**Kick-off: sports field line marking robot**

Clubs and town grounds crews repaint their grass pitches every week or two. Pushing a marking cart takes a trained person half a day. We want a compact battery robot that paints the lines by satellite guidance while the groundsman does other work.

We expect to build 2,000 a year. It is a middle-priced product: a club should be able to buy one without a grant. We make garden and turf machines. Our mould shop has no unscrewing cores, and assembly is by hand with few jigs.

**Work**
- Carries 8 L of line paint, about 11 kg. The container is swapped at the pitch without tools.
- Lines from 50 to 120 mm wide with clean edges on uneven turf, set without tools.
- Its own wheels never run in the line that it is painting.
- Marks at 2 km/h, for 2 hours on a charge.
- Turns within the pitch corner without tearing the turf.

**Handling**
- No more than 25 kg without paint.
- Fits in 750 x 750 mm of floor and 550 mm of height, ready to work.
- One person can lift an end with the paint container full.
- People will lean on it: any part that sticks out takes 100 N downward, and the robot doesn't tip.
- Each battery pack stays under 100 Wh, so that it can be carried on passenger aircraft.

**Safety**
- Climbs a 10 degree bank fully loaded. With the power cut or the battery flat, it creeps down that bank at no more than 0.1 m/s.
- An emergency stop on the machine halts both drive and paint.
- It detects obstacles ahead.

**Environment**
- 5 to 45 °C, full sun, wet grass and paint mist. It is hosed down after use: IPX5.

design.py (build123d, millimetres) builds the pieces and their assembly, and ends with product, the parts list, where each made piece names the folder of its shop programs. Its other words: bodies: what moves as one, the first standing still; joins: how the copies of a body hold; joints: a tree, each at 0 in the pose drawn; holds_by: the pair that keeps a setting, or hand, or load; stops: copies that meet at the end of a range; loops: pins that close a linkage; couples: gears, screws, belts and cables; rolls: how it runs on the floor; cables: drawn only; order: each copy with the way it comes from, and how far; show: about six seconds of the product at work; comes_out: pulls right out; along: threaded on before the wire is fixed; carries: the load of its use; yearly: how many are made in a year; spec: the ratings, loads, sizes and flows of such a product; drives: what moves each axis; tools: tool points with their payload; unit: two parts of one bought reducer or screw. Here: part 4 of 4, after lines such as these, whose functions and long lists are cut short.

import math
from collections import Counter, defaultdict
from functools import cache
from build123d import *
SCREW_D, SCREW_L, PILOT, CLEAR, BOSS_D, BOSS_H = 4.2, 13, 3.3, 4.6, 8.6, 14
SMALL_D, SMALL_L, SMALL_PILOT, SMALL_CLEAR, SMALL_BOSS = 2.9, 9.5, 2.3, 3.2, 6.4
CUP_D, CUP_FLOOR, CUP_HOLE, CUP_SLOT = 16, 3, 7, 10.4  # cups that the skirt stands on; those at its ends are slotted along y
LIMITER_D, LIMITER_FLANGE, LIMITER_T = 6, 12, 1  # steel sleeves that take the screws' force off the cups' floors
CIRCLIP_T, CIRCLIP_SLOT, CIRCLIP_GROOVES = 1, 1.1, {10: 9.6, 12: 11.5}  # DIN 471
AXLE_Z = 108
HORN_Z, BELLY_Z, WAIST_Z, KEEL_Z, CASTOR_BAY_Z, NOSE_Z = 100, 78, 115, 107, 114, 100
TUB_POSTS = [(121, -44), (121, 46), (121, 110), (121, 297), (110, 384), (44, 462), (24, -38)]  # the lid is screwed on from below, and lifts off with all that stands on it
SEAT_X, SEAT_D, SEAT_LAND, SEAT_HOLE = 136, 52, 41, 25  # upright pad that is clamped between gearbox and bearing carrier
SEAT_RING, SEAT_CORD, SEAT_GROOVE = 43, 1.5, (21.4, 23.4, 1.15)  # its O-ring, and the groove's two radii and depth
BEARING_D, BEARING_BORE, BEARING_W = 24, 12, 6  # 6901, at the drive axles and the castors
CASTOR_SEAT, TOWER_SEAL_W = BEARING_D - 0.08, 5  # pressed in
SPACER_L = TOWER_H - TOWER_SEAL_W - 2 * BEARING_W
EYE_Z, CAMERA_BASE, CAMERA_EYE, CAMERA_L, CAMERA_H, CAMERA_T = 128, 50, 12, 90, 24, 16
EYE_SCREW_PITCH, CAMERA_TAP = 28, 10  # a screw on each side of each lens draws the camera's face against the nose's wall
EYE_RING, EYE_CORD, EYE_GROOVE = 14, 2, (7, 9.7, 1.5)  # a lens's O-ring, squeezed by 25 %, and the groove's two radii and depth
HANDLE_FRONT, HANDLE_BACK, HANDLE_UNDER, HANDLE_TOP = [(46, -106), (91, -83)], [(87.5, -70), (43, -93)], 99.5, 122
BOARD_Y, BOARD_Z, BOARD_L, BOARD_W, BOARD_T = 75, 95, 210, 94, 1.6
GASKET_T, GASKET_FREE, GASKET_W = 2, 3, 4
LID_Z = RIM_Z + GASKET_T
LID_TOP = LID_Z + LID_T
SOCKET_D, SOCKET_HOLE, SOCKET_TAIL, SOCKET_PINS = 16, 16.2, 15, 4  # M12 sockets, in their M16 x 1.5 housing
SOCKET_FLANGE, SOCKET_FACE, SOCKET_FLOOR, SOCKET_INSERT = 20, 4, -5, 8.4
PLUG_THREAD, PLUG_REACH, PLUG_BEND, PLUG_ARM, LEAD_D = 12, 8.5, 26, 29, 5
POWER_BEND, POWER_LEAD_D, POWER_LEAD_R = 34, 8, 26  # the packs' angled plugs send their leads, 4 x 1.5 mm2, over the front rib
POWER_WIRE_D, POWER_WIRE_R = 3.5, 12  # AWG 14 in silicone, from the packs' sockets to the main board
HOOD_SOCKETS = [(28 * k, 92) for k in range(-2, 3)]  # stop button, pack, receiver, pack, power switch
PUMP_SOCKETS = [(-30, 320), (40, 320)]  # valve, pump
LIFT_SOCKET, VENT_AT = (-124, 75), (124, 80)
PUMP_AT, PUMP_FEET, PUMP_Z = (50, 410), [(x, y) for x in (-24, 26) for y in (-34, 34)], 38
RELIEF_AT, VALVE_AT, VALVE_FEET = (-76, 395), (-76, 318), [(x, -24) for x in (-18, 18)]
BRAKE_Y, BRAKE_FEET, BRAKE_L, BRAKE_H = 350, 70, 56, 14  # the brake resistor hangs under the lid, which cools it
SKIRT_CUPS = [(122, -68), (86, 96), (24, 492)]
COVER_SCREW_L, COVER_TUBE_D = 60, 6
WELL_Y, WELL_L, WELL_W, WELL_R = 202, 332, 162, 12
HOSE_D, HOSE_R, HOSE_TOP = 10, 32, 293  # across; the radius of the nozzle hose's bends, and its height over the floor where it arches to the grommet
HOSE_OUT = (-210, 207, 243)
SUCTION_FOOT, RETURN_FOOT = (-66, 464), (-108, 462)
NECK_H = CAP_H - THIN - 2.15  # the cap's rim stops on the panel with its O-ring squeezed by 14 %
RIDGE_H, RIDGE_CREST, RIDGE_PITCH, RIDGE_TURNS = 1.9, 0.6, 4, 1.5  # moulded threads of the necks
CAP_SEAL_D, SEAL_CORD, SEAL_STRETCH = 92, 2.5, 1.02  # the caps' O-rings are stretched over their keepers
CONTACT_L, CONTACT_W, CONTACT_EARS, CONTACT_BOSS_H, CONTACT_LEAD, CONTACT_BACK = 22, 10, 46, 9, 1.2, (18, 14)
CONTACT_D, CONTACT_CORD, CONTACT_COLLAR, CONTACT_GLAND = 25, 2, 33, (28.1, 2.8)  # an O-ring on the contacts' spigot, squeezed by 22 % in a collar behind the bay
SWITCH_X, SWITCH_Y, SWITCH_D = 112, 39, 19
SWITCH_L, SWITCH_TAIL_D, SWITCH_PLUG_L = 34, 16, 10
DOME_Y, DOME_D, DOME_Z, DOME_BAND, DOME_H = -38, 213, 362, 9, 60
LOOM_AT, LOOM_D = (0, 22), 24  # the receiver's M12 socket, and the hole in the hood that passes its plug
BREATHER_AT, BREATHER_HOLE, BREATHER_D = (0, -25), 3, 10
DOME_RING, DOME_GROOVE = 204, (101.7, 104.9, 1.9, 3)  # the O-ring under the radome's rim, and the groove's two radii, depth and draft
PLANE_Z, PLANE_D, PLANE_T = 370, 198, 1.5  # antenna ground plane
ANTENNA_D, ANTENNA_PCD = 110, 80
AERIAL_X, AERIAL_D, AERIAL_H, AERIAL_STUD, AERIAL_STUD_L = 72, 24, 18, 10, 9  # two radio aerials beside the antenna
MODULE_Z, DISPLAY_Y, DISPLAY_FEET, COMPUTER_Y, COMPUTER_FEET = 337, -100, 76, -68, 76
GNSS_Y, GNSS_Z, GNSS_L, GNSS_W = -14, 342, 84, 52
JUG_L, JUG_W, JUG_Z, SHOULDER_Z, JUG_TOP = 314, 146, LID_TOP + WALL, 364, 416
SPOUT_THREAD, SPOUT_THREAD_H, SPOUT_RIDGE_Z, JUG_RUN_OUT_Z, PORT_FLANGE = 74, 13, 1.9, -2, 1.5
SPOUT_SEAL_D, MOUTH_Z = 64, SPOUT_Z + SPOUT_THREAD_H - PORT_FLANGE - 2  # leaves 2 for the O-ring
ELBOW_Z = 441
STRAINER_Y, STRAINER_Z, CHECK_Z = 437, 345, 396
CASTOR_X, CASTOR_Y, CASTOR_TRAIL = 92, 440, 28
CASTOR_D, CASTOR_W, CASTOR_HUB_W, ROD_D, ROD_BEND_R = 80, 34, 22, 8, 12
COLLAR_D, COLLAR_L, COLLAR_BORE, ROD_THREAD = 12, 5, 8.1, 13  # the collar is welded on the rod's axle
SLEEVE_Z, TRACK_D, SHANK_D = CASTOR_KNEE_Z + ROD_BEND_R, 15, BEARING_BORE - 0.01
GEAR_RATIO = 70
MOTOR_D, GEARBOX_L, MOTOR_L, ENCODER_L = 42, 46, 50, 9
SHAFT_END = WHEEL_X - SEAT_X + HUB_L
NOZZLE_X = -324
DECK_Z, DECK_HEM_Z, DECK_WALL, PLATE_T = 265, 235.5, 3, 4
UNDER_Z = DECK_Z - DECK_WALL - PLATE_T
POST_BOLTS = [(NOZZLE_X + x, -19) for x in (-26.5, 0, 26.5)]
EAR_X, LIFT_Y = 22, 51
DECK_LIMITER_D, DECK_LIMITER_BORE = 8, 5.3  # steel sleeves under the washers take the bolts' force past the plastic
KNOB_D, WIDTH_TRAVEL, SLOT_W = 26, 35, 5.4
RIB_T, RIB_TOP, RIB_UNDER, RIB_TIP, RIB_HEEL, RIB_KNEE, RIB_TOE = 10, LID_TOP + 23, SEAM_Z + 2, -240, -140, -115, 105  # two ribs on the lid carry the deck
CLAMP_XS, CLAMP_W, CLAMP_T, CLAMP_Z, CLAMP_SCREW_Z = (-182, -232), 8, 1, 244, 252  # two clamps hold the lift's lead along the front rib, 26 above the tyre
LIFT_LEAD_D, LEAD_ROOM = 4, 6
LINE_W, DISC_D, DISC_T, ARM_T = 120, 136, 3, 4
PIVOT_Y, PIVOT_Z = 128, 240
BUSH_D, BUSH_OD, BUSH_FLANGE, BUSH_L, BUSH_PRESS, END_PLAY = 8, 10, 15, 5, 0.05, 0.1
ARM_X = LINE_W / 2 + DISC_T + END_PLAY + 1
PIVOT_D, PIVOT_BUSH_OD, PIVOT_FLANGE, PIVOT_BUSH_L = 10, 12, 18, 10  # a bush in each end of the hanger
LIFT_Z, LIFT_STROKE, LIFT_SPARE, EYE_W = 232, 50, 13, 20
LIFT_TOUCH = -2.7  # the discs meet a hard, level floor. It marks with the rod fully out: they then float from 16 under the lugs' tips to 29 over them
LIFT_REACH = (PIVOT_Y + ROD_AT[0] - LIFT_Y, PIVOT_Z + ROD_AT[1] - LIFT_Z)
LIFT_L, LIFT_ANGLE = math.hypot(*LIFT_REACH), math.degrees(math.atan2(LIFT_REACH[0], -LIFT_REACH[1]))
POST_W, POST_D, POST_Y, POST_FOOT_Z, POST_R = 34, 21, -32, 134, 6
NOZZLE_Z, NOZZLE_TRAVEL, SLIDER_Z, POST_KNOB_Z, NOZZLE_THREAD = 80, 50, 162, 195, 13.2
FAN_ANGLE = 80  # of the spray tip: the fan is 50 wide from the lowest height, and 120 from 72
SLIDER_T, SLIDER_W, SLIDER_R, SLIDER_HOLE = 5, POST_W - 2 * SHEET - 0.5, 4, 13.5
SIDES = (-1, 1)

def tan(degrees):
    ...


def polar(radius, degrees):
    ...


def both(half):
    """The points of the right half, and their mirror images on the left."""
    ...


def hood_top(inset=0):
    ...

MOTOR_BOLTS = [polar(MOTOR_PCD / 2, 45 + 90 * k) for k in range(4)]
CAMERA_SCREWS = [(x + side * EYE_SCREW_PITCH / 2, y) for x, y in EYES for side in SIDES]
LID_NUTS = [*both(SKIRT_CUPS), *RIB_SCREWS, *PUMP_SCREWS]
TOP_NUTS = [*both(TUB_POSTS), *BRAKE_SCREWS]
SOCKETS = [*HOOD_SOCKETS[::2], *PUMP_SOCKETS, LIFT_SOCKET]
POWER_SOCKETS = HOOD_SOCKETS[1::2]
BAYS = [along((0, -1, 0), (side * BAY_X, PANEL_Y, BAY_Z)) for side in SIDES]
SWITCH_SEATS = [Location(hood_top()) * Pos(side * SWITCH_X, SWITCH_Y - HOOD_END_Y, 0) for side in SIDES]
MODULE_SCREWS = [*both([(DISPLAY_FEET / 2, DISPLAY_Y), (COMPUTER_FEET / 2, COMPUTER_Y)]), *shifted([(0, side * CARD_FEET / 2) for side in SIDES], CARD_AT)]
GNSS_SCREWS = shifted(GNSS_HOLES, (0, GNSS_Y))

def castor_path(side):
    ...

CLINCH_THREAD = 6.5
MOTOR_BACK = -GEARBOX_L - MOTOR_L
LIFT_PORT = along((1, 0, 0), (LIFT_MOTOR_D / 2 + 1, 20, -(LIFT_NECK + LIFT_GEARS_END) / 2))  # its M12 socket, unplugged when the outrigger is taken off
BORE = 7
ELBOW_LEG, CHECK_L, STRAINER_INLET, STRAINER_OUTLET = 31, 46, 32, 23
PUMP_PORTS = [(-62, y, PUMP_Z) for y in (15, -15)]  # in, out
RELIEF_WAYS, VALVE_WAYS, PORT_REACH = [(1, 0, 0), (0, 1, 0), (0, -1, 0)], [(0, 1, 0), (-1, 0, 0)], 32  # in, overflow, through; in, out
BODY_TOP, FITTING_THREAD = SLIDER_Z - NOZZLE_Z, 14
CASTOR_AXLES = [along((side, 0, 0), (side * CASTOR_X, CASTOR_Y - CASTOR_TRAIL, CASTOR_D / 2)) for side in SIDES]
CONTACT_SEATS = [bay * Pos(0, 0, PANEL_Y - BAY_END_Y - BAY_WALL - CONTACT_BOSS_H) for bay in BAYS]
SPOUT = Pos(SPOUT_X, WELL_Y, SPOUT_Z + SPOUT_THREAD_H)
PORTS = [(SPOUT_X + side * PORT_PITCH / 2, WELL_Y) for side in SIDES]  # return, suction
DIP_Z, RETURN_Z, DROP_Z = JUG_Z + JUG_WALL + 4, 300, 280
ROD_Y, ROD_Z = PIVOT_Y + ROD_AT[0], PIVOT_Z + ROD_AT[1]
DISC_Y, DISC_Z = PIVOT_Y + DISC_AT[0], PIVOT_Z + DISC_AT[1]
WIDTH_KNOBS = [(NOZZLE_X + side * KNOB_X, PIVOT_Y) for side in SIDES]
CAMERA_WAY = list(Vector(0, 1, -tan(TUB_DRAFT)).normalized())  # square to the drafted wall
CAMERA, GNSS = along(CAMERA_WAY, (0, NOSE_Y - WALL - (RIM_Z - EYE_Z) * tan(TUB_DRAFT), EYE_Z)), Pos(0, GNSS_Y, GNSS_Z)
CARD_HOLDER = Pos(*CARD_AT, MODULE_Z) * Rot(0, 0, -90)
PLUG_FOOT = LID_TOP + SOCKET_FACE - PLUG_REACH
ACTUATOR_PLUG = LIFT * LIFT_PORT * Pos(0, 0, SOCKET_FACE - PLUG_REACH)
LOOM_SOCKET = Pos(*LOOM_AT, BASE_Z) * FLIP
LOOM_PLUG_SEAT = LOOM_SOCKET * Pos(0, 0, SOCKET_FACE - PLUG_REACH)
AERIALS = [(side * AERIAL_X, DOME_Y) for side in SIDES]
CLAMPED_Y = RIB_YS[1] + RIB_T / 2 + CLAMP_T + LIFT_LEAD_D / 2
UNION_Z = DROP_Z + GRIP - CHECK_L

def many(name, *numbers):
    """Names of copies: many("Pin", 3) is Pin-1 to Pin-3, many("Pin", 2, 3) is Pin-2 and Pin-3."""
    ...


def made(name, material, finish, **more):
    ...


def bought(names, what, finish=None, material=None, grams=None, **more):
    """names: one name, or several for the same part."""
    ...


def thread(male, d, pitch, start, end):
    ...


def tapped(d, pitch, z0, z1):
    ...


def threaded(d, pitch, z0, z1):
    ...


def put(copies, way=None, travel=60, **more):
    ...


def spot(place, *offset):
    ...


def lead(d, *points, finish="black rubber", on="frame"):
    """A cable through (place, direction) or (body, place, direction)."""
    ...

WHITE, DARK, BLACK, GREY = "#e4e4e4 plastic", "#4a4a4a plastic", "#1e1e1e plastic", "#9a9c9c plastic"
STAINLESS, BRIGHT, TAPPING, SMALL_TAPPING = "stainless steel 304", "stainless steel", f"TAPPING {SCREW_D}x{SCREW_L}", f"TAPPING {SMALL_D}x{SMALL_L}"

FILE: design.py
GEAR_MOTOR = f"brushless motor 42 mm, 18 V, 50 W, 3900 rpm, with planetary gearbox {GEAR_RATIO}:1, 5.5 N m, Hall sensors and magnetic encoder"
ACTUATOR = f"electric linear actuator 24 V, 100 N, 15 mm/s, stroke {LIFT_STROKE}, with end switches and M12 socket, IP65"
STOP = "emergency stop button 19 mm, twist release, 2 NC, 24 V 10 A, IP65"
NOZZLE_UNIT = f"nozzle body G1/4 with diaphragm check valve, quarter-turn cap, 50 mesh screen and {FAN_ANGLE} degree even fan tip"
CASTOR_WHEEL = f"castor wheel {CASTOR_D} x {CASTOR_W}, plain bore {ROD_D}, rubber tyre"
PANEL_MOUNT, FITTED_BORE = "panel, front mount, with its sealing ring, IP67", "bore E10 once pressed in"
SOCKET_THREADS, PLUG_THREADS = threaded(SOCKET_D, 1.5, 0, -SOCKET_TAIL) + tapped(PLUG_THREAD, 1, SOCKET_FACE, SOCKET_FLOOR), threaded(PLUG_THREAD, 1, 0, PLUG_REACH)
PE_TUBE = f"PE tube {HOSE_D} x {BORE}, cut to length"
X, Y, Z, NX, NY, NZ = (1, 0, 0), (0, 1, 0), (0, 0, 1), (-1, 0, 0), (0, -1, 0), (0, 0, -1)
HANDS = [(1, "left", -1), (2, "right", 1)]
ARMS = [(1, "outer", -1), (2, "inner", 1)]
LIFT_WAY = [0, LIFT_REACH[0] / LIFT_L, LIFT_REACH[1] / LIFT_L]
HOOD_WAY = list(hood_top().z_dir)
ALL_LID_NUTS = len(LID_NUTS) + len(TOP_NUTS)

# Sockets of the two boards, in their own x and y
PLUG_ROW = 41
MOTOR_PLUGS, SENSOR_PLUGS, BATTERY_PLUGS = both([(62, -PLUG_ROW)])[::-1], both([(24, -PLUG_ROW)])[::-1], both([(16, PLUG_ROW)])[::-1]
LIFT_PLUG, PUMP_PLUG, VALVE_PLUG, STOP_PLUG, BRAKE_PLUG = [(x, PLUG_ROW) for x in (-88, -76, -63, -48, -33)]
RECEIVER_PLUG, CAMERA_PLUG, SWITCH_PLUG = [(x, PLUG_ROW) for x in (38, 56, 74)]
LOOM_PLUG, COMPUTER_PLUG, ANTENNA_PLUG = (0, 19), (20, -19), (-34, 5)
PLUG_Z = BOARD_Z + BOARD_T + 12


def plug(where):
    return (where[0], where[1] + BOARD_Y, PLUG_Z), NZ


def lid_plug(where):
    return (*where, PLUG_FOOT + PLUG_BEND + PLUG_ARM), NZ


def under_lid(where, socket):
    """From a socket to the main board, with a loop of slack so that the lid can be lifted before it is unplugged."""
    (x, y), inward = where, -math.copysign(16, where[0])
    out = max(x, -106)  # clear of the posts
    loop = ([((out, y + 28, 128), Y), ((out, 200, 128), Y), ((out + inward, 216, 134), (inward, 0, 6)), ((out + 2 * inward, 200, 142), NY)] if y < WELL_Y else
            [((x, y - 25, 128), NY), ((x - 2 * inward, y - 70, 134), NY), ((x + 2 * inward, 190, 148), NY)])
    return lead(4, ((x, y, LID_TOP - SOCKET_TAIL - SOCKET_PINS), NZ), *loop, ((socket[0], 135, 136), NY), plug(socket))


def bent(radius, *corners):
    """The places and directions of a cable that runs straight from corner to corner, and rounds each by the radius."""
    points = [Vector(corner) for corner in corners]
    ways = [(b - a).normalized() for a, b in zip(points, points[1:])]
    through = [(points[0], ways[0])]
    for corner, before, after in zip(points[1:], ways, ways[1:]):
        angle, inward = before.get_angle(after), before.cross(after).cross(before).normalized()
        start, steps = corner - before * radius * tan(angle / 2), math.ceil(angle / 30)
        for cos, sin in (polar(1, angle * k / steps) for k in range(steps + 1)):
            through.append((start + (before * sin + inward * (1 - cos)) * radius, before * cos + inward * sin))
    return [*through, (points[-1], ways[-1])]


def pack_lead(side, seat, where):
    """From a pack's contacts to its plug, in a loop under the bay that lets the plug be lifted."""
    (x, y, z), low = spot(seat, 0, -CONTACT_BACK[0] / 2, -CONTACT_BACK[1] / 2 - 1), PLUG_FOOT + POWER_BEND
    return lead(POWER_LEAD_D, *bent(POWER_LEAD_R, (x, y, z), (x, y, 208), (side * 84, -18, 208), (where[0], -18, low), (where[0], where[1] - PLUG_ARM, low)))


def pack_wire(where, socket, pole, finish):
    """One pole of a pack, from its socket to the main board, with the same slack as the other leads."""
    (x0, y0), (x1, y1) = (where[0] + pole * 2, where[1]), (socket[0] + pole * 2.5, socket[1] + BOARD_Y)
    return lead(POWER_WIRE_D, *bent(POWER_WIRE_R, (x0, y0, LID_TOP - SOCKET_TAIL - SOCKET_PINS), (x0, y0, 124), (x1, 232, 124), (x1, 232, 153), (x1, y1, 153), (x1, y1, PLUG_Z)), finish=finish)


def hose(*points):
    return lead(HOSE_D, *points, finish="#b4b6b8 plastic")


def port(place, way, inward=False):
    """The mouth of a valve's port, and the way the paint runs there."""
    return list(Vector(*place, LID_TOP + PUMP_Z) + Vector(way) * PORT_REACH), [-v for v in way] if inward else way


def wheel_steps(n, hand, side):
    out = (side, 0, 0)
    return [{"group": f"{hand} wheel", "steps": [put(f"Wheel-{n}"), put(f"Tread-{n}", in_place="poured"),  # injection-moulded over the wheel
                                                 put(f"Wheel cover-{n}", out), put(many("Wheel cover screw", 3 * n - 2, 3 * n), (-side, 0, 0), 30)]},
            put(f"@{hand} wheel", out), put(f"Wheel washer-{n}", out), put(f"Wheel screw-{n}", out), put(f"Hub cap-{n}", out, 20),
            put([f"Castor wheel-{n}", f"Castor tyre-{n}"], (-side, 0, 0)), put(f"Castor nut-{n}", (-side, 0, 0), 30)]


def drive_steps(n, hand, side):
    out = (side, 0, 0)
    return [put([f"{name}-{n}" for name in ("Gearbox housing", "Gearbox output", "Motor stator", "Motor rotor", "Motor encoder")], path=[[0, 0, 0.01], [-side * (SHAFT_END + 1), 0, 0], [0, 0, 90]]),
            put(f"Drive gasket-{n}", out, 80),
            {"group": f"{hand} carrier", "steps": [put(f"Bearing carrier-{n}"), put([f"Axle bearing outer-{n}", f"Axle bearing inner-{n}"], out, 30), put(f"Shaft seal-{n}", out, 30)]},
            put(f"@{hand} carrier", out, 80), put(many("Drive screw", 4 * n - 3, 4 * n), out)]


def castor_steps(n, hand, side):
    return [put([f"Castor bearing outer-{2 * n - 1}", f"Castor bearing inner-{2 * n - 1}"], NZ, 30), put(f"Castor seal-{n}", NZ, 20),
            {"group": f"{hand} crank", "steps": [put(f"Castor rod {hand}-1"), put(f"Castor sleeve-{n}", Z), put(f"Castor collar-{n}", (-side, 0, 0))]},
            put(f"@{hand} crank", NZ, 70), put(f"Castor spacer-{n}", Z, 40), put([f"Castor bearing outer-{2 * n}", f"Castor bearing inner-{2 * n}"], Z, 40), put(f"Castor circlip-{n}", Z, 30)]


def arm_steps(n, name, side):
    out, inward = (side, 0, 0), (-side, 0, 0)
    return [{"group": f"{name} hanger", "steps": [put(f"Arm hanger-{n}"), put(f"Pivot bush-{2 * n - 1}", inward, 20), put(f"Pivot bush-{2 * n}", out, 20)]},
            {"group": f"{name} blade", "steps": [put(f"Arm-{n}"), put(f"Pivot pin-{n}", inward, 40)]},
            {"group": f"{name} arm", "steps": [put(f"@{name} blade"), put(f"Bush-{n}", inward, 20), put(f"Axle pin-{n}", out, 20), put(f"Disc-{n}", inward, 20), put(f"Disc screw-{n}", inward, 20),
                                               put(f"@{name} hanger", out, 40), put(f"Pivot circlip-{n}", out, 10)]},
            put(f"@{name} arm", NZ, 40), put(f"Star knob-{n}", Z, 30)]


product = {
    "name": "Sports field line marking robot",
    "yearly": 2000,
    "pieces": {
        **made("Tub", "PP-GF30", DARK), **made("Lid", "steel DC01", "#3c3c3c paint"), **made("Handle", "PA6-GF30", DARK),
        **made("Skirt", "ASA", WHITE), **made("Cover", "ASA", WHITE), **made("Hood", "ASA", WHITE), **made("Deck", "ASA", WHITE),
        **made("Battery panel", "ASA", WHITE), **made("Battery cap", "ASA", WHITE),
        **made("Receiver base", "aluminium A380", "#5c5c5c paint"), **made("Radome", "ASA", "#f0f0f0 plastic"), **made("Ground plane", "aluminium 5052-H32", "aluminium"),
        **made("Display window", "acrylic", BLACK), **made("Key window", "acrylic", BLACK), **made("Card flap", "silicone", "#5c5c5c rubber"),
        **made("Main board", "FR4", "green"), **made("GNSS board", "FR4", "green"),
        **made("Jug", "HDPE", "#dadada plastic"), **made("Jug cap", "PP", WHITE), **made("Port plate", "PP", WHITE),
        **made("Wheel", "PA6-GF30", DARK), **made("Tread", "TPU", "#1c1c1c rubber"), **made("Wheel cover", "ASA", "#c4c4c4 plastic"), **made("Hub cap", "PP", BLACK),
        **made("Bearing carrier", "aluminium 6061-T6", "black anodised aluminium"),
        **{name: {**entry, "threads": [thread(True, ROD_D, 1.25, end, Vector(end) + Vector(side * ROD_THREAD, 0, 0))]}
           for _, hand, side in HANDS for end in castor_path(side)[-1:] for name, entry in made(f"Castor rod {hand}", STAINLESS, BRIGHT).items()},
        **made("Castor collar", STAINLESS, BRIGHT), **made("Castor sleeve", STAINLESS, BRIGHT),
        **made("Rib", "aluminium 5052-H32", "aluminium"), **made("Deck plate", "aluminium 5052-H32", "aluminium"),
        **made("Nozzle post", "steel DC01", "#5a5a5a paint"), **made("Post head", "mild steel S235", "#5a5a5a paint"),
        **made("Nozzle slider", STAINLESS, BRIGHT), **made("Lift ear", "steel DC01", "zinc steel"),
        **made("Arm hanger", "aluminium 6063-T6", "aluminium"), **made("Arm", STAINLESS, BRIGHT), **made("Pivot pin", STAINLESS, BRIGHT), **made("Disc", STAINLESS, BRIGHT),
        **made("Axle pin", "stainless steel 303", BRIGHT), **made("Cross rod", "stainless steel 303", BRIGHT), **made("Lift pin", "stainless steel 303", BRIGHT),

        **bought("Gearbox housing", GEAR_MOTOR, "steel", "steel", 230, threads=[thread(False, 4, 0.7, (x, y, 0), (x, y, -10)) for x, y in MOTOR_BOLTS]),
        **bought("Gearbox output", GEAR_MOTOR, "steel", "steel", 220, threads=tapped(6, 1, SHAFT_END, SHAFT_END - 16)),
        **bought("Motor stator", GEAR_MOTOR, "black paint", "steel and copper", 310), **bought("Motor rotor", GEAR_MOTOR, "steel", "steel", 115),
        **bought("Motor encoder", GEAR_MOTOR, BLACK, "PA6", 25),
        **bought(["Axle bearing outer", "Axle bearing inner", "Castor bearing outer", "Castor bearing inner"], "BEARING 6901"),  # 2RS
        **bought("Shaft seal", "rotary shaft seal 12 x 24 x 7, type A, nbr", "black rubber", "rubber NBR", 4),
        **bought("Castor seal", f"rotary shaft seal {TRACK_D} x {BEARING_D} x {TOWER_SEAL_W}, type A, nbr", "black rubber", "rubber NBR", 3),
        **bought("Castor spacer", f"aluminium round spacer M{BEARING_BORE} x {SPACER_L}, plain, outside {TRACK_D}", "aluminium", "aluminium"),
        **{name: entry for name, d in (("Castor circlip", BEARING_BORE), ("Pivot circlip", PIVOT_D))
           for entry in bought(name, f"shaft circlip DIN 471 {d} x {CIRCLIP_T}, groove {CIRCLIP_GROOVES[d]} x {CIRCLIP_SLOT}", BRIGHT, "stainless spring steel 301", 0.5, flexible=True).values()},
        **bought("Castor wheel", CASTOR_WHEEL, "#5a5a5a plastic", "PA6", 85), **bought("Castor tyre", CASTOR_WHEEL, "black rubber", "rubber NR", 55),
        **bought("Lift actuator", ACTUATOR, "aluminium", "aluminium and zinc", 560, threads=[thread(False, PLUG_THREAD, 1, spot(LIFT_PORT, 0, 0, SOCKET_FACE), spot(LIFT_PORT, 0, 0, SOCKET_FLOOR))]),
        **bought("Lift rod", ACTUATOR, "aluminium", "aluminium", 90),
        **bought("Pump", "self-priming diaphragm pump 24 V 35 W, 2 L/min, 4 bar, 10 mm push-in ports, EPDM diaphragm", BLACK, "PP and steel", 720),
        **bought("Relief valve", "diaphragm relief valve, set to 2 bar, 4 L/min, through port and overflow, 10 mm push-in ports", GREY, "PP and stainless steel", 90),
        **bought("Valve", "solenoid valve 2/2, closed at rest, 12 V 6 W, 0 to 6 bar, 10 mm push-in ports", BLACK, "acetal and stainless steel", 200),
        **bought("Strainer", "in-line strainer 50 mesh, 10 mm push-in ports", GREY, "PP", 45), **bought("Check valve", "in-line check valve, 10 mm push-in", "#d4d4d4 plastic", "acetal", 12),
        **bought("Elbow", "push-in union elbow, 10 mm tube", GREY, "acetal", 14), **bought("Union", "push-in straight union, 10 mm tube", GREY, "acetal", 11),
        **bought(["Drop tube", "Riser tube", "Return tube", "Dip tube"], PE_TUBE, "#b4b6b8 plastic", "LDPE", flexible=True),
        **bought("Nozzle body", NOZZLE_UNIT, BLACK, "PA6", 40, threads=tapped(NOZZLE_THREAD, 1.337, BODY_TOP, BODY_TOP - 12)),
        **bought("Nozzle cap", NOZZLE_UNIT, BLACK, "PA6", 9), **bought("Spray tip", NOZZLE_UNIT, "#c8642c plastic", "acetal", 1),
        **bought("Nozzle fitting", "push-in fitting G1/4, long thread, 10 mm tube, straight", "nickel", "brass", 24, threads=threaded(NOZZLE_THREAD, 1.337, 0, -FITTING_THREAD)),
        **bought("Battery", "lithium-ion battery pack 21.6 V 4.4 Ah 95 Wh, 25 A, with protection board and thermistor", BLACK, "PC-ABS V0", 700),
        **bought("Battery contacts", "blade battery connector, 2 poles, 25 A, panel mount, IP67, with moulded-on lead 4 x 1.5 mm2", BLACK, "PBT-GF30 V0", 26),
        **bought("Stop button", STOP, "#b01820 paint", "aluminium", 30, threads=threaded(SWITCH_D, 1, 0, -16)), **bought("Stop button head", STOP, "#b01820 paint", "aluminium", 14),
        **bought("Power switch", "rotary panel switch 19 mm, 2 positions, 24 V 3 A, IP65", "chrome", "stainless steel", 35, threads=threaded(SWITCH_D, 1, 0, -16)),
        **bought("Legend plate", "legend plate 42 mm for a 19 mm switch", "#e8a020 plastic", "PC", 1),
        **bought("Switch nut", "panel nut M19 x 1", "nickel", "brass", 4, threads=tapped(SWITCH_D, 1, 0, 3)),
        **bought("Switch plug", "push-on socket for 19 mm panel switches, keyed, 4 poles, 5 A", BLACK, "PA66 and brass", 4),
        **bought("Brake resistor", "aluminium-housed resistor 8.2 ohm, 50 W, with leads", "aluminium", "aluminium and ceramic", 45),
        **bought("Camera", "stereo obstacle camera module 5 V 2 W, IP67 lenses, panel mount", BLACK, "aluminium", 70,
                 threads=[thread(False, 4, 0.7, (x, y, 0), (x, y, -CAMERA_TAP)) for x, y in CAMERA_SCREWS]),
        **bought("Display", "status display module with touch key, 5 V", BLACK, "PC", 20),
        **bought("Computer", "navigation computer module with inertial sensor, 4G, Wi-Fi and Bluetooth, 5 V 6 W", "aluminium", "aluminium", 110),
        **bought("Card holder", "push-push SIM card holder on a flat lead", BLACK, "PC", 3),
        **bought("Antenna", "multi-band GNSS antenna, active, 3.3 V", "#d8c8a0 plastic", "ceramic", 220, threads=[thread(False, 3, 0.5, (*p, 0), (*p, 8)) for p in (polar(ANTENNA_PCD / 2, 90 * k) for k in range(4))]),
        **bought("Aerial", "stud-mount aerial for 4G, Wi-Fi and Bluetooth, 700 to 2700 MHz, with coaxial lead", BLACK, "PC-ABS and brass", 18, threads=threaded(AERIAL_STUD, 1, 0, -AERIAL_STUD_L)),
        **bought("Aerial nut", f"ISO4035 M{AERIAL_STUD}x1", "nickel"),
        **bought("Socket", f"circular connector M12 A, 4 pins, 4 A, {PANEL_MOUNT}", "nickel", "brass", 21, threads=SOCKET_THREADS),
        **bought("Plug", "circular cable plug M12 A, 4 pins, 4 A, straight, IP67", BLACK, "PA66 and brass", 23, threads=PLUG_THREADS),
        **bought("Lift plug", "circular cable plug M12 A, 4 pins, 4 A, angled, IP67", BLACK, "PA66 and brass", 23, threads=PLUG_THREADS),
        # For the packs the pins are in the lid and the sleeves on the lead, so that nothing live lies open; two pins share each pole
        **bought("Power socket", f"circular connector M12 T, 4 pins, 12 A, {PANEL_MOUNT}", "nickel", "brass", 21, threads=SOCKET_THREADS),
        **bought("Power plug", f"circular cable plug M12 T, 4 pins, 12 A, angled, for {POWER_LEAD_D} mm cable, IP67", BLACK, "PA66 and brass", 28, threads=PLUG_THREADS),
        **bought("Vent", "membrane vent M16 x 1.5, with its sealing ring, IP67", BLACK, "PA6", 4, threads=threaded(SOCKET_D, 1.5, 0, -10)),
        **bought("Socket nut", "panel nut M16 x 1.5", "nickel", "brass", 3, threads=tapped(SOCKET_D, 1.5, 0, 3)),
        **bought("Breather", f"self-adhesive membrane vent {BREATHER_D} mm, IP67", WHITE, "polyester", 0.1),
        **bought("Lead clamp", f"P-clip for {LIFT_LEAD_D} mm cable, {CLAMP_W} wide, M3", BLACK, "PA6", 0.3),
        **bought("Lid gasket", f"closed-cell EPDM sponge cord {GASKET_W} x {GASKET_FREE}, cut to length and spliced", "black rubber", "foam", 8),
        **bought("Deck grommet", "rubber grommet for a 15 mm hole, 15 x 11, 7 mm panel", "#606060 rubber", "rubber EPDM"),
        **bought("Cap seal", f"ORING {CAP_SEAL_D}x{SEAL_CORD}", material="silicone"), **bought("Jug seal", f"ORING {SPOUT_SEAL_D}x{SEAL_CORD}", material="silicone"),  # 40 Shore, so that a hand squeezes them
        **bought("Camera seal", f"ORING {EYE_RING}x{EYE_CORD}", material="silicone"), **bought("Radome seal", f"ORING {DOME_RING}x{SEAL_CORD}", material="silicone"),
        **bought("Drive gasket", f"ORING {SEAT_RING}x{SEAT_CORD}"), **bought("Contact seal", f"ORING {CONTACT_D}x{CONTACT_CORD}", material="silicone"),
        **bought("Bush", f"flanged plain bush {BUSH_D} x {BUSH_OD} x {BUSH_L}, flange {BUSH_FLANGE}, plastic, {FITTED_BORE}", BLACK, "acetal (POM)"),
        **bought("Pivot bush", f"flanged acetal sleeve bearing {PIVOT_D} x {PIVOT_BUSH_OD} x {PIVOT_BUSH_L}, flange {PIVOT_FLANGE}, {FITTED_BORE}", BLACK, "acetal (POM)"),
        **bought("Skirt limiter", f"flanged compression limiter for M4, {LIMITER_D} x {CUP_FLOOR}, flange {LIMITER_FLANGE}", BRIGHT, STAINLESS),
        **bought("Deck limiter", f"plain compression limiter for M5, {DECK_LIMITER_D} x {DECK_WALL}", BRIGHT, STAINLESS),
        **bought("Star knob", f"star knob {KNOB_D}, M5x16 stud", WHITE, "PA6 with stainless steel stud", 7, threads=threaded(5, 0.8, 0, -16)),
        **bought("Post knob", f"star knob {KNOB_D}, M5x8 stud", WHITE, "PA6 with stainless steel stud", 6, threads=threaded(5, 0.8, 0, -8)),
        **bought("Lid nut", "self-clinching blind nut M4", BRIGHT, STAINLESS, threads=tapped(4, 0.7, -0.9, CLINCH_THREAD)),
        **bought("Ear nut", "self-clinching blind nut M5", BRIGHT, STAINLESS, threads=tapped(5, 0.8, -0.9, CLINCH_THREAD)),

        # A self-sealing screw has an O-ring in the underside of its head; the ring isn't drawn
        **bought(["Lid screw", "Camera screw"], "button head screw M4x12 with captive bonded sealing washer 11 x 1", BRIGHT, STAINLESS, threads=threaded(4, 0.7, 0, -11)),
        **bought("Drive screw", "self-sealing socket cap screw M4x35", BRIGHT, STAINLESS, threads=threaded(4, 0.7, 0, -35)),
        **bought("Radome screw", f"self-sealing pan-head tapping screw {SMALL_D}x{SCREW_L}", BRIGHT, STAINLESS, threads=threaded(SMALL_D, -1.1, 0, -SCREW_L)),
        **bought("Cover screw", f"truss-head tapping screw {SCREW_D}x{COVER_SCREW_L}, hexagon socket", BRIGHT, STAINLESS, threads=threaded(SCREW_D, -1.4, 0, -COVER_SCREW_L)),
        **bought(["Handle screw", "Wheel cover screw", "Hood screw", "Receiver screw"], TAPPING, BRIGHT),
        **bought(["Board screw", "Panel screw", "Contact screw", "Module screw"], SMALL_TAPPING, BRIGHT),
        **bought(["Pump screw", "Resistor screw"], "ISO7380 M4x10", BRIGHT), **bought("Skirt screw", "ISO7380 M4x12", BRIGHT), **bought("Rib screw", "ISO4762 M4x30", BRIGHT),
        **bought(["Antenna screw", "Clamp screw"], "ISO7380 M3x8", BRIGHT),
        **bought("Wheel screw", "ISO4762 M6x16", BRIGHT), **bought("Wheel washer", "ISO7089 M6", BRIGHT), **bought("Castor nut", "ISO7040 M8", BRIGHT),
        **bought("Deck bolt", "ISO4017 M5x16", BRIGHT), **bought("Deck washer", "ISO7089 M5", BRIGHT), **bought("Spring washer", "spring washer DIN 127 M5", BRIGHT),
        **bought("Disc screw", "ISO10642 M4x8", BRIGHT), **bought("Clip", "DIN6799 5", BRIGHT),
    },
    "bodies": {
        "frame": ["Tub-1"],
        **{name: members for n, hand, _ in HANDS for name, members in {
            f"{hand} wheel": [*[f"{piece}-{n}" for piece in ("Wheel", "Tread", "Wheel cover", "Hub cap", "Wheel washer", "Wheel screw", "Gearbox output", "Axle bearing inner")],
                              *many("Wheel cover screw", 3 * n - 2, 3 * n)],
            f"{hand} rotor": [f"Motor rotor-{n}"],
            f"{hand} castor": [f"Castor rod {hand}-1", *[f"Castor {piece}-{n}" for piece in ("sleeve", "spacer", "circlip", "collar", "nut")], *many("Castor bearing inner", 2 * n - 1, 2 * n)],
            f"{hand} castor wheel": [f"Castor wheel-{n}", f"Castor tyre-{n}"]}.items()},
        **{name: members for n, which, _ in ARMS for name, members in {
            f"{which} hanger": [f"Arm hanger-{n}", f"Star knob-{n}", *many("Pivot bush", 2 * n - 1, 2 * n)],
            f"{which} arm": [f"{piece}-{n}" for piece in ("Arm", "Pivot pin", "Pivot circlip", "Bush")],
            f"{which} disc": [f"Disc-{n}", f"Disc screw-{n}", f"Axle pin-{n}"]}.items()},
        "actuator": ["Lift actuator-1", "Lift plug-1"],
        "lift rod": ["Lift rod-1", "Cross rod-1", *many("Clip", 4)],
        "nozzle": ["Nozzle slider-1", "Nozzle body-1", "Nozzle cap-1", "Spray tip-1", "Nozzle fitting-1", "Post knob-1"],
        "stop button": ["Stop button head-1"],
        "jug cap": ["Jug cap-1"],
    },
    "joins": [
        *[join for n, hand, _ in HANDS for join in [
            [f"Tread-{n}", f"Wheel-{n}", "overmould"], [f"Hub cap-{n}", f"Wheel cover-{n}", "snap"],
            [f"Axle bearing outer-{n}", f"Bearing carrier-{n}", "press"], [f"Shaft seal-{n}", f"Bearing carrier-{n}", "press"],
            [f"Axle bearing inner-{n}", f"Gearbox output-{n}", "glue"],  # a sliding fit with medium-strength retaining compound, which a puller frees
            [f"Castor sleeve-{n}", f"Castor rod {hand}-1", "weld"], [f"Castor collar-{n}", f"Castor rod {hand}-1", "weld"], [f"Pivot pin-{n}", f"Arm-{n}", "weld"],  # TIG
            [f"Castor seal-{n}", "Tub-1", "press"], [f"Switch plug-{n}", ("Stop button-1", "Power switch-1")[n - 1], "press"],
            [f"Bush-{n}", f"Arm-{n}", "press"], *[[bush, f"Arm hanger-{n}", "press"] for bush in many("Pivot bush", 2 * n - 1, 2 * n)], [f"Ear nut-{n}", f"Lift ear-{n}", "press"]]],
        *[[name, "Tub-1", "press"] for name in many("Castor bearing outer", 4)],
        *[[name, "Lid-1", "press"] for name in many("Lid nut", ALL_LID_NUTS)],
        ["Post head-1", "Nozzle post-1", "weld"],  # MIG, outside both flanks
        ["Display window-1", "Receiver base-1", "glue"], ["Key window-1", "Receiver base-1", "glue"], ["Breather-1", "Receiver base-1", "glue"], ["Card flap-1", "Receiver base-1", "press"],
        # Medium thread locker, and sealant on the nozzle's fitting: these joints unscrew again
        *[[a, b, "glue"] for n in (1, 2) for a, b in [(f"Wheel screw-{n}", f"Gearbox output-{n}"), (f"Disc screw-{n}", f"Axle pin-{n}"),
                                                      *[(screw, f"Gearbox housing-{n}") for screw in many("Drive screw", 4 * n - 3, 4 * n)]]],
        *[[screw, host, "glue"] for screw, host in zip([*many("Rib screw", 6), *many("Pump screw", 8), *many("Lid screw", 2 * len(TUB_POSTS)), *many("Resistor screw", 2)],
                                                       many("Lid nut", 2 * len(SKIRT_CUPS) + 1, ALL_LID_NUTS))],
        *[[bolt, host, "glue"] for bolt, host in zip(many("Deck bolt", 5), [*["Post head-1"] * len(POST_BOLTS), *many("Ear nut", 2)])],
        ["Nozzle fitting-1", "Nozzle body-1", "glue"],
        ["Jug-1", "Cover-1", "rests"], ["Port plate-1", "Jug seal-1", "rests"],
        ["Drop tube-1", "Cover-1", "press"], ["Return tube-1", "Port plate-1", "press"], ["Dip tube-1", "Port plate-1", "press"],
        # Push-in fittings: a toothed ring grips the tube, and lets go when the collar is pushed
        *[[a, b, "press"] for a, b in [("Union-1", "Drop tube-1"), ("Strainer-1", "Drop tube-1"), ("Riser tube-1", "Strainer-1"), ("Check valve-1", "Riser tube-1"),
                                       ("Elbow-1", "Return tube-1"), ("Elbow-2", "Dip tube-1")]],
    ],
    "joints": [
        *[joint for n, hand, side in HANDS for joint in [
            {"name": f"{hand} wheel", "type": "hinge", "on": "frame", "moves": f"{hand} wheel", "at": [side * SEAT_X, 0, AXLE_Z], "axis": X},
            {"name": f"{hand} rotor", "type": "hinge", "on": "frame", "moves": f"{hand} rotor", "at": [side * (SEAT_X - GEARBOX_L), 0, AXLE_Z], "axis": X},
            {"name": f"{hand} castor", "type": "hinge", "on": "frame", "moves": f"{hand} castor", "at": [side * CASTOR_X, CASTOR_Y, CASTOR_BAY_Z], "axis": Z},
            {"name": f"{hand} castor wheel", "type": "hinge", "on": f"{hand} castor", "moves": f"{hand} castor wheel", "at": spot(CASTOR_AXLES[n - 1], 0, 0, 0), "axis": X}]],
        *[joint for n, which, side in ARMS for joint in [
            {"name": f"{which} width", "type": "slide", "on": "frame", "moves": f"{which} hanger", "at": [*WIDTH_KNOBS[n - 1], UNDER_Z], "axis": [-side, 0, 0], "range": [0, WIDTH_TRAVEL],
             "holds_by": [f"Star knob-{n}", "Deck-1"]},
            {"name": f"{which} arm", "type": "hinge", "on": f"{which} hanger", "moves": f"{which} arm", "at": [NOZZLE_X + side * ARM_X, PIVOT_Y, PIVOT_Z], "axis": NX, "range": [-12, 29]},
            {"name": f"{which} disc", "type": "hinge", "on": f"{which} arm", "moves": f"{which} disc", "at": [NOZZLE_X + side * ARM_X, DISC_Y, DISC_Z], "axis": X}]],
        # Arms and actuator swing as far as the actuator's stroke takes them; below LIFT_TOUCH only over a hollow in the turf.
        # The actuator hangs at the foot of the ears' slots; that a high tuft can push it up in them is no joint here
        {"name": "actuator swing", "type": "hinge", "on": "frame", "moves": "actuator", "at": [NOZZLE_X, LIFT_Y, LIFT_Z], "axis": NX, "range": [-9, 26]},
        {"name": "disc lift", "type": "slide", "on": "actuator", "moves": "lift rod", "at": [NOZZLE_X, ROD_Y, ROD_Z], "axis": [-v for v in LIFT_WAY], "range": [-LIFT_SPARE, LIFT_STROKE - LIFT_SPARE]},
        {"name": "nozzle height", "type": "slide", "on": "frame", "moves": "nozzle", "at": [NOZZLE_X, POST_Y, POST_KNOB_Z], "axis": Z, "range": [-NOZZLE_TRAVEL, 0], "holds_by": ["Post knob-1", "Nozzle post-1"]},
        {"name": "stop", "type": "slide", "on": "frame", "moves": "stop button", "at": spot(SWITCH_SEATS[0], 0, 0, 0), "axis": [-v for v in HOOD_WAY], "range": [0, 3], "holds_by": ["Stop button head-1", "Stop button-1"]},
        {"name": "jug cap", "type": "screw", "on": "frame", "moves": "jug cap", "at": spot(SPOUT, 0, 0, 0), "axis": Z, "pitch": RIDGE_PITCH, "range": [0, 360 * (RIDGE_TURNS + 1)], "comes_out": True,
         "holds_by": ["Jug cap-1", "Port plate-1"]},
    ],
    "stops": [
        *[{"joint": f"{which} width", "at": end, "between": [f"Star knob-{n}", "Deck-1"]} for n, which, _ in ARMS for end in (0, WIDTH_TRAVEL)],
        *[{"joint": "nozzle height", "at": end, "between": ["Post knob-1", "Nozzle post-1"]} for end in (-NOZZLE_TRAVEL, 0)],
    ],
    # Each arm slides along the cross rod when the line's width is set. The rod also runs along the arm's slot, when the ground holds the disc up
    "loops": [{"between": ["lift rod", f"{which} arm"], "type": "slot", "along": X, "at": [NOZZLE_X + side * ARM_X, ROD_Y, ROD_Z]} for _, which, side in ARMS],
    "couples": [{"follows": f"{hand} rotor", "drive": f"{hand} wheel", "ratio": GEAR_RATIO, "between": [f"Motor rotor-{n}", f"Gearbox output-{n}"], "unit": True} for n, hand, _ in HANDS],
    "rolls": {"along": Y, "wheels": [*[[f"{hand} wheel", f"Tread-{n}"] for n, hand, _ in HANDS], *[[f"{hand} castor wheel", f"Castor tyre-{n}"] for n, hand, _ in HANDS]]},
    # 3900 rpm / 70 = 56 rpm; on wheels of 216 mm that is 2.3 km/h, and 2 km/h with the lugs sunk in, down to the 18 V of an empty pack
    "drives": [
        *[{"joint": f"{hand} wheel", "by": [f"Motor stator-{n}", f"Motor rotor-{n}"], "rated": 5.5, "peak": 11, "speed": 330} for n, hand, _ in HANDS],
        {"joint": "disc lift", "by": ["Lift actuator-1", "Lift rod-1"], "rated": 100, "peak": 100, "speed": 15},
    ],
    "tools": [{"on": "Jug-1", "at": [0, WELL_Y, (JUG_Z + SHOULDER_Z) / 2], "payload_kg": 11}, {"on": "Spray tip-1", "at": [NOZZLE_X, 0, NOZZLE_Z], "payload_kg": 0}],
    "carries": [{"on": ["Jug-1"], "newtons": 110}],
    # Supply: two packs of 21.6 V, 95 Wh, each through a 20 A blade fuse and a pair of diodes onto the bus of the main board, so that neither feeds the other. Either pack alone carries all:
    #   4.5 A while marking on level turf, 9.6 A with both wheels at their rated torque, 15.3 A at their peak with the lift running.
    #   A pack's lead has 3 mm2 a pole in the hood (two cores of 1.5) and 2.1 mm2 in the tub; both bear the 25 A at which the pack cuts out.
    #   Motor rail, 21.6 V: from the bus through the main relay (16 A), which closes once the rail has been charged through 47 ohm. It feeds
    #     two three-phase drivers (3.5 A rated, 5.8 A peak each; an enable for each phase, a shunt in each return; phase leads to the stators, Hall and encoder leads to the controller),
    #     the lift's H bridge (1 A), and the pump (1.6 A; a 4 A resettable fuse, and a shunt by which the controller finds it locked or dry).
    #     Above 29 V a chopper, which the rail itself feeds, switches the brake resistor on (3.5 A) when the wheels brake.
    #   Parking: a relay with two NC contacts shorts each wheel motor's phases through 1 ohm, and opens only with the main relay's coil fed.
    #     So stop button, power switch and a flat pack all brake the wheels; on a bank of 10 degrees the full robot then creeps at under 0.1 m/s.
    #   5 V, 3 A: step-down converter behind the power switch and its 3 A resettable fuse; it feeds camera, Hall sensors, encoders and the receiver (by its lead, with CAN).
    #   12 V, 1 A: a second step-down converter, which feeds the stop button's two NC contacts, each through a resettable fuse.
    #     The first holds the coils of main and parking relays (0.1 A); the second feeds the gate drives of wheels and pump, and the valve (0.5 A).
    #     The controller reads both contacts, the bus and the motor rail, and doesn't start if they disagree.
    #   3.3 V: a regulator on each board, for controller, GNSS module and antenna. The computer's two coaxial leads run to the aerials under the radome.
    #   Every lead that leaves the tub passes its lid through an M12 plug.
    # Paint: dip tube, elbow, hose, check valve, strainer, pump, relief valve. That holds 2 bar and spills the rest back to the jug; when its coil pulls, the valve behind it feeds the nozzle.
    "cables": [
        hose(((PORTS[1][0], WELL_Y + ELBOW_LEG, ELBOW_Z), Y), ((-90, 317, 454), (0.17, 1, 0.22)), ((-71, 405, 468), (0.2, 1, -0.05)), ((SUCTION_FOOT[0], STRAINER_Y, CHECK_Z + CHECK_L), NZ)),
        # The suction hose lies in a loop of 400, so that it is plugged in and released with the cover lifted clear
        hose(((*SUCTION_FOOT, UNION_Z), NZ), ((-36, 466, 219), X), ((55, 467, 224), (1, 0, 0.1)), ((85, 446, 245), (0, -0.75, 0.65)), ((55, 423, 259), NX), ((-12, 423, 259), NX), ((-42, 424, 229), NZ),
             (spot(Pos(*PUMP_AT, LID_TOP), *PUMP_PORTS[0]), X)),
        hose((spot(Pos(*PUMP_AT, LID_TOP), *PUMP_PORTS[1]), NX), port(RELIEF_AT, RELIEF_WAYS[0], True)),
        hose(port(RELIEF_AT, RELIEF_WAYS[2]), port(VALVE_AT, VALVE_WAYS[0], True)),
        hose(port(RELIEF_AT, RELIEF_WAYS[1]), ((-98, 460, 240), (-0.3, 0.1, 1)), ((*RETURN_FOOT, 300), Z), ((*RETURN_FOOT, 322), Z), ((-113, 412, 379), (-0.05, -1, 0.65)),
             ((-121, 325, 419), (-0.1, -1, 0.36)), ((PORTS[0][0], WELL_Y + ELBOW_LEG, ELBOW_Z), NY)),
        # The nozzle's hose lies in a bight beside the valves, which gives 90 with its bends as they are. When the nozzle is lowered by its 50,
        # the hose slides out through the cover's notch and down the deck's grommet; it is drawn for the highest setting only
        hose(*bent(HOSE_R, port(VALVE_AT, VALVE_WAYS[1])[0], (-151, VALVE_AT[1], LID_TOP + PUMP_Z), (-121, 434, LID_TOP + PUMP_Z), (-121, 434, 265), (-146, 325, 265), (-181, 281, 248),
                   (-186, HOSE_OUT[1] + 16, HOSE_OUT[2]), (-228, HOSE_OUT[1] - 16, HOSE_OUT[2]), (-226, 165, 261)), ((-221, 120, 275), (0, -1, 0.1)), ((-247, 60, 281), (-0.75, -1, 0.25)),
             *bent(HOSE_R, (-290, 19, HOSE_TOP), (NOZZLE_X, 0, HOSE_TOP), (NOZZLE_X, 0, UNDER_Z - 2)), ("nozzle", (NOZZLE_X, 0, SLIDER_Z + SLIDER_T + 22), NZ)),
        # Leads are drawn by their sheaths; the plugs on the boards' sockets aren't drawn
        *[pack_lead(*pack) for pack in zip(SIDES, CONTACT_SEATS, POWER_SOCKETS)],
        *[pack_wire(where, socket, side * pole, colour) for side, where, socket in zip(SIDES, POWER_SOCKETS, BATTERY_PLUGS) for pole, colour in ((-1, "#c0281e rubber"), (1, "black rubber"))],
        *[lead(LEAD_D, (spot(seat, 0, 0, -SWITCH_L - SWITCH_PLUG_L), NZ), ((side * 100, 44, 246), (-side * 0.3, 0.15, -1)), ((side * 78, 66, 227), (-side * 0.65, 0.75, 0)), lid_plug(where))
          for side, seat, where in zip(SIDES, SWITCH_SEATS, HOOD_SOCKETS[::4])],
        lead(2.5, (spot(LOOM_SOCKET, 0, 0, -SOCKET_TAIL - SOCKET_PINS), Z), ((0, LOOM_AT[1] - 8.5, GNSS_Z + 20), NY), (spot(GNSS, *LOOM_PLUG, 11), NZ)),
        lead(LEAD_D, (spot(LOOM_PLUG_SEAT, 0, 0, PLUG_BEND + PLUG_ARM), NZ), ((0, 30, 247), (0, 0.6, -1)), ((0, 64, 229), Y), lid_plug(HOOD_SOCKETS[2])),
        *[under_lid(where, socket) for where, socket in zip(SOCKETS, [STOP_PLUG, RECEIVER_PLUG, SWITCH_PLUG, VALVE_PLUG, PUMP_PLUG, LIFT_PLUG])],
        lead(2.5, ((0, DOME_Y, PLANE_Z + PLANE_T), NZ), ((-22, GNSS_Y - 10, GNSS_Z + 14), (-1, 0.6, 0)), (spot(GNSS, *ANTENNA_PLUG, 4), NZ)),  # antenna
        lead(3, ((20, COMPUTER_Y + 10, MODULE_Z + 12), Z), (spot(GNSS, *COMPUTER_PLUG, 10), NZ)),  # computer
        *[lead(2, ((*aerial, PLANE_Z + PLANE_T - AERIAL_STUD_L), NZ), ((side * (COMPUTER_FEET - 10) / 2, COMPUTER_Y + 13, MODULE_Z + 7), (-side, 0, 0))) for side, aerial in zip(SIDES, AERIALS)],  # aerials
        lead(4, ((0, BRAKE_Y - 13, LID_Z - BRAKE_H / 2), NY), ((10, 280, 150), NY), ((BRAKE_PLUG[0], 140, 138), NY), plug(BRAKE_PLUG)),
        lead(2, ((-20, DISPLAY_Y, MODULE_Z + 12), Z), ((-20, COMPUTER_Y - 12, MODULE_Z + 12), NZ)),  # display
        lead(0.5, (spot(CARD_HOLDER, 0, -5, 6), NX), (((COMPUTER_FEET - 10) / 2, COMPUTER_Y + 18, MODULE_Z + 4), NX)),  # SIM card
        *[lead(LEAD_D, ((side * (SEAT_X + MOTOR_BACK + 8), 12, AXLE_Z + 17), (0, 0.6, 0.8)), plug(socket)) for side, socket in zip(SIDES, MOTOR_PLUGS)],
        *[lead(4, ((side * (SEAT_X + MOTOR_BACK - 6), 10, AXLE_Z + 14), (0, 0.6, 0.8)), plug(socket)) for side, socket in zip(SIDES, SENSOR_PLUGS)],
        lead(LEAD_D, ((VALVE_AT[0] + 15, VALVE_AT[1], LID_TOP + PUMP_Z + 40), X), lid_plug(PUMP_SOCKETS[0])),
        lead(LEAD_D, ((PUMP_AT[0] + 50, PUMP_AT[1] - 16, LID_TOP + PUMP_Z + 16), NY), lid_plug(PUMP_SOCKETS[1])),
        lead(4, (spot(CAMERA, 0, 0, -CAMERA_T), NY), ((10, 400, 132), NY), ((CAMERA_PLUG[0], 150, 134), NY), plug(CAMERA_PLUG)),
        lead(LIFT_LEAD_D, ("actuator", spot(ACTUATOR_PLUG, 0, PLUG_ARM, PLUG_BEND), (0, LIFT_WAY[2], -LIFT_WAY[1])), ((-272, 36, 206), (0.8, -0.1, 0.6)), ((-260, 52, 232), (0.3, 0.7, 0.7)),
             *[((x, CLAMPED_Y, CLAMP_Z), X) for x in (RIB_TIP - 2, *CLAMP_XS[::-1], RIB_HEEL - 4)], ((-128, 67, 232), (0.4, 0.35, -1)), lid_plug(LIFT_SOCKET)),
    ],
    "order": [
        put("Tub-1"), put("Handle-1", NZ), put(many("Handle screw", 4), NZ, 30),
        *castor_steps(*HANDS[0]), *castor_steps(*HANDS[1]), *drive_steps(*HANDS[0]), *drive_steps(*HANDS[1]),
        put("Main board-1", Z, 80), put(many("Board screw", 6), Z, 80),
        {"group": "camera", "steps": [put("Camera-1"), put(many("Camera seal", 2), CAMERA_WAY, 10)]}, put("@camera", path=[[0, -6, 0], [0, 0, 60]]), put(many("Camera screw", 4), CAMERA_WAY, 20),
        put("Lid gasket-1", Z, 20),
        {"group": "lid", "steps": [put("Lid-1"), put(many("Lid nut", len(LID_NUTS)), NZ, 10), put(many("Lid nut", len(LID_NUTS) + 1, ALL_LID_NUTS), Z, 10),
                                   put([*many("Socket", 6), *many("Power socket", 2), "Vent-1"], Z, 30), put(many("Socket nut", 9), NZ, 20),
                                   put("Brake resistor-1", NZ, 20), put(many("Resistor screw", 2), NZ, 20)]},
        put("@lid", Z, 30), put(many("Lid screw", 2 * len(TUB_POSTS)), NZ, 100),
        put(["Pump-1", "Relief valve-1", "Valve-1"], Z), put(many("Pump screw", 8), Z, 100), put(many("Plug", 4, 6), Z, 20),
        put("Skirt-1", Z, 110), put(many("Skirt limiter", 6), Z, 90), put(many("Skirt screw", 6), Z, 90), put(many("Rib", 2), Z, 90), put(many("Rib screw", 6), Z, 90),
        put(many("Lead clamp", 2), Y, 20), put(many("Clamp screw", 2), Y, 20),
        {"group": "antenna", "steps": [put("Ground plane-1"), put("Antenna-1", Z, 30), put(many("Antenna screw", 4), NZ, 20), put(many("Aerial", 2), Z, 20), put(many("Aerial nut", 2), NZ, 20)]},
        {"group": "receiver", "steps": [put("Receiver base-1"), put(["Display window-1", "Key window-1"], NY, 40), put("Breather-1", Z), put("Socket-7", NZ, 30), put("Socket nut-10", Z),
                                        put(["Display-1", "Computer-1", "Card holder-1", "GNSS board-1"], Z), put(many("Module screw", len(MODULE_SCREWS) + len(GNSS_SCREWS)), Z), put("Card flap-1", X, 20),
                                        put("Radome seal-1", Z, 20), put("@antenna", Z, 30), put("Radome-1", Z, 50), put(many("Radome screw", 5), NZ)]},
        {"group": "hood", "steps": [put("Hood-1"), put("Legend plate-1", HOOD_WAY, 10), put(["Stop button-1", "Stop button head-1", "Power switch-1"], HOOD_WAY, 50),
                                    put(many("Switch nut", 2), [-v for v in HOOD_WAY], 110), put("@receiver", Z, 40), put(many("Receiver screw", 4), NZ, 110),
                                    put("Plug-7", NZ, 20), put(many("Switch plug", 2), [-v for v in HOOD_WAY], 20)]},
        put("@hood", Z), put(many("Hood screw", 4), Z, 120),
        *[{"group": f"contacts {n}", "steps": [put(f"Battery contacts-{n}"), put(f"Contact seal-{n}", NY, 25)]} for n in (1, 2)],
        {"group": "panel", "steps": [put("Battery panel-1"), put("@contacts 1", Y, 40), put("@contacts 2", Y, 40), put(many("Contact screw", 4), Y, 30)]},
        put("@panel", NY, 190), put(many("Panel screw", 4), NY, 40), put(many("Power plug", 2), path=[[0, 0, 10], [0, 60, 0], [0, 0, 180]]),
        put(many("Plug", 3), path=[[0, 0, 10], [0, 40, 0], [0, 0, 180]]),
        {"group": "cover", "steps": [put("Cover-1"), put("Drop tube-1", Z), put("Union-1", NZ, 20)]}, put("@cover", Z, 190), put(many("Cover screw", 4), Z, 110),
        put("Strainer-1", Z, 30), put("Riser tube-1", Z, 30), put("Check valve-1", Z, 30),
        *wheel_steps(*HANDS[0]), *wheel_steps(*HANDS[1]),
        {"group": "post", "steps": [put("Nozzle post-1"), put("Post head-1", Z, 10)]},
        *[{"group": f"ear {n}", "steps": [put(f"Lift ear-{n}"), put(f"Ear nut-{n}", NZ, 10)]} for n in (1, 2)],
        {"group": "nozzle", "steps": [put("Nozzle slider-1"), put(["Nozzle body-1", "Nozzle cap-1", "Spray tip-1"], NZ, 30), put("Nozzle fitting-1", Z, 50)]},
        {"group": "outrigger", "steps": [
            put("Deck-1"), put("Deck plate-1", NZ, 40), put("Deck grommet-1", Z, 20), put("@post", NZ, 40), put("@ear 1", NZ, 40), put("@ear 2", NZ, 40),
            put(many("Deck limiter", 5), Z, 10), put(many("Deck washer", 5), Z, 10), put(many("Spring washer", 5), Z, 10), put(many("Deck bolt", 5), Z, 30),
            put("@nozzle", NZ, 90), put("Post knob-1", NY, 30), put(["Lift actuator-1", "Lift rod-1"], LIFT_WAY, 50), put("Lift pin-1", NX, 50), put("Clip-5", NZ, 8),
            *arm_steps(*ARMS[0]), *arm_steps(*ARMS[1]), put("Cross rod-1", NX, 160), put(many("Clip", 4), NZ, 15)]},
        put("@outrigger", path=[[0, 0, 30], [-120, 0, 0]]), put(many("Star knob", 3, 4), Z, 30), put("Lift plug-1", X, 12),
        put(many("Battery", 2), NY, 170),
        *[step for n in (1, 2) for step in ({"group": f"cap {n}", "steps": [put(f"Battery cap-{n}"), put(f"Cap seal-{n}", Y, 20)]}, put(f"@cap {n}", NY, NECK_H + 1, lead=RIDGE_PITCH, at=spot(BAYS[n - 1], 0, 0, 0)))],
        {"group": "ports", "steps": [put("Port plate-1"), put("Jug seal-1", NZ, 20), put(["Return tube-1", "Dip tube-1"], NZ, 60)]},
        put("Jug-1", Z, 190), put("@ports", Z, 240), put("Jug cap-1", path=[[0, 0, SPOUT_THREAD_H - 1], [0, 0, 60]], lead=RIDGE_PITCH, at=spot(SPOUT, 0, 0, 0)), put(many("Elbow", 2), Z, 30),
    ],
    "show": [
        {"move": {"disc lift": LIFT_TOUCH, "nozzle height": round(LINE_W / 2 / tan(FAN_ANGLE / 2) - NOZZLE_Z, 1)}, "seconds": 0.3},
        {"move": {"roll": 450, "outer disc": -380, "inner disc": -380}, "seconds": 2, "steady": True},
        {"move": {"disc lift": LIFT_STROKE - LIFT_SPARE}, "seconds": 1},
        {"move": {"outer width": WIDTH_TRAVEL, "inner width": WIDTH_TRAVEL, "nozzle height": -NOZZLE_TRAVEL}, "seconds": 1},
        {"move": {"disc lift": LIFT_TOUCH}, "seconds": 1},
        {"move": {"roll": 800, "outer disc": -675, "inner disc": -675}, "seconds": 1.5, "steady": True},
    ],
    "spec": {"size": [655, 656, None], "grams": 21850, "volts": 21.6, "watts": 95, "run_hours": 2, "ip": 25,  # IPX5, which has no first digit
             "loads": [{"on": "Deck-1", "newtons": 100, "way": NZ, "at": [NOZZLE_X - 80, 60, DECK_Z]},  # a hand that leans on the outrigger
                       {"on": "Handle-1", "newtons": 260, "way": Z, "at": [0, HANDLE_FRONT[0][1] + 6, HANDLE_TOP]}],  # lifts its end with the jug full
             "flows": [{"of": "water", "in": [*PORTS[1], DIP_Z + 3], "out": [PORTS[1][0], WELL_Y + ELBOW_LEG - 3, ELBOW_Z], "bore": 6}]},
}
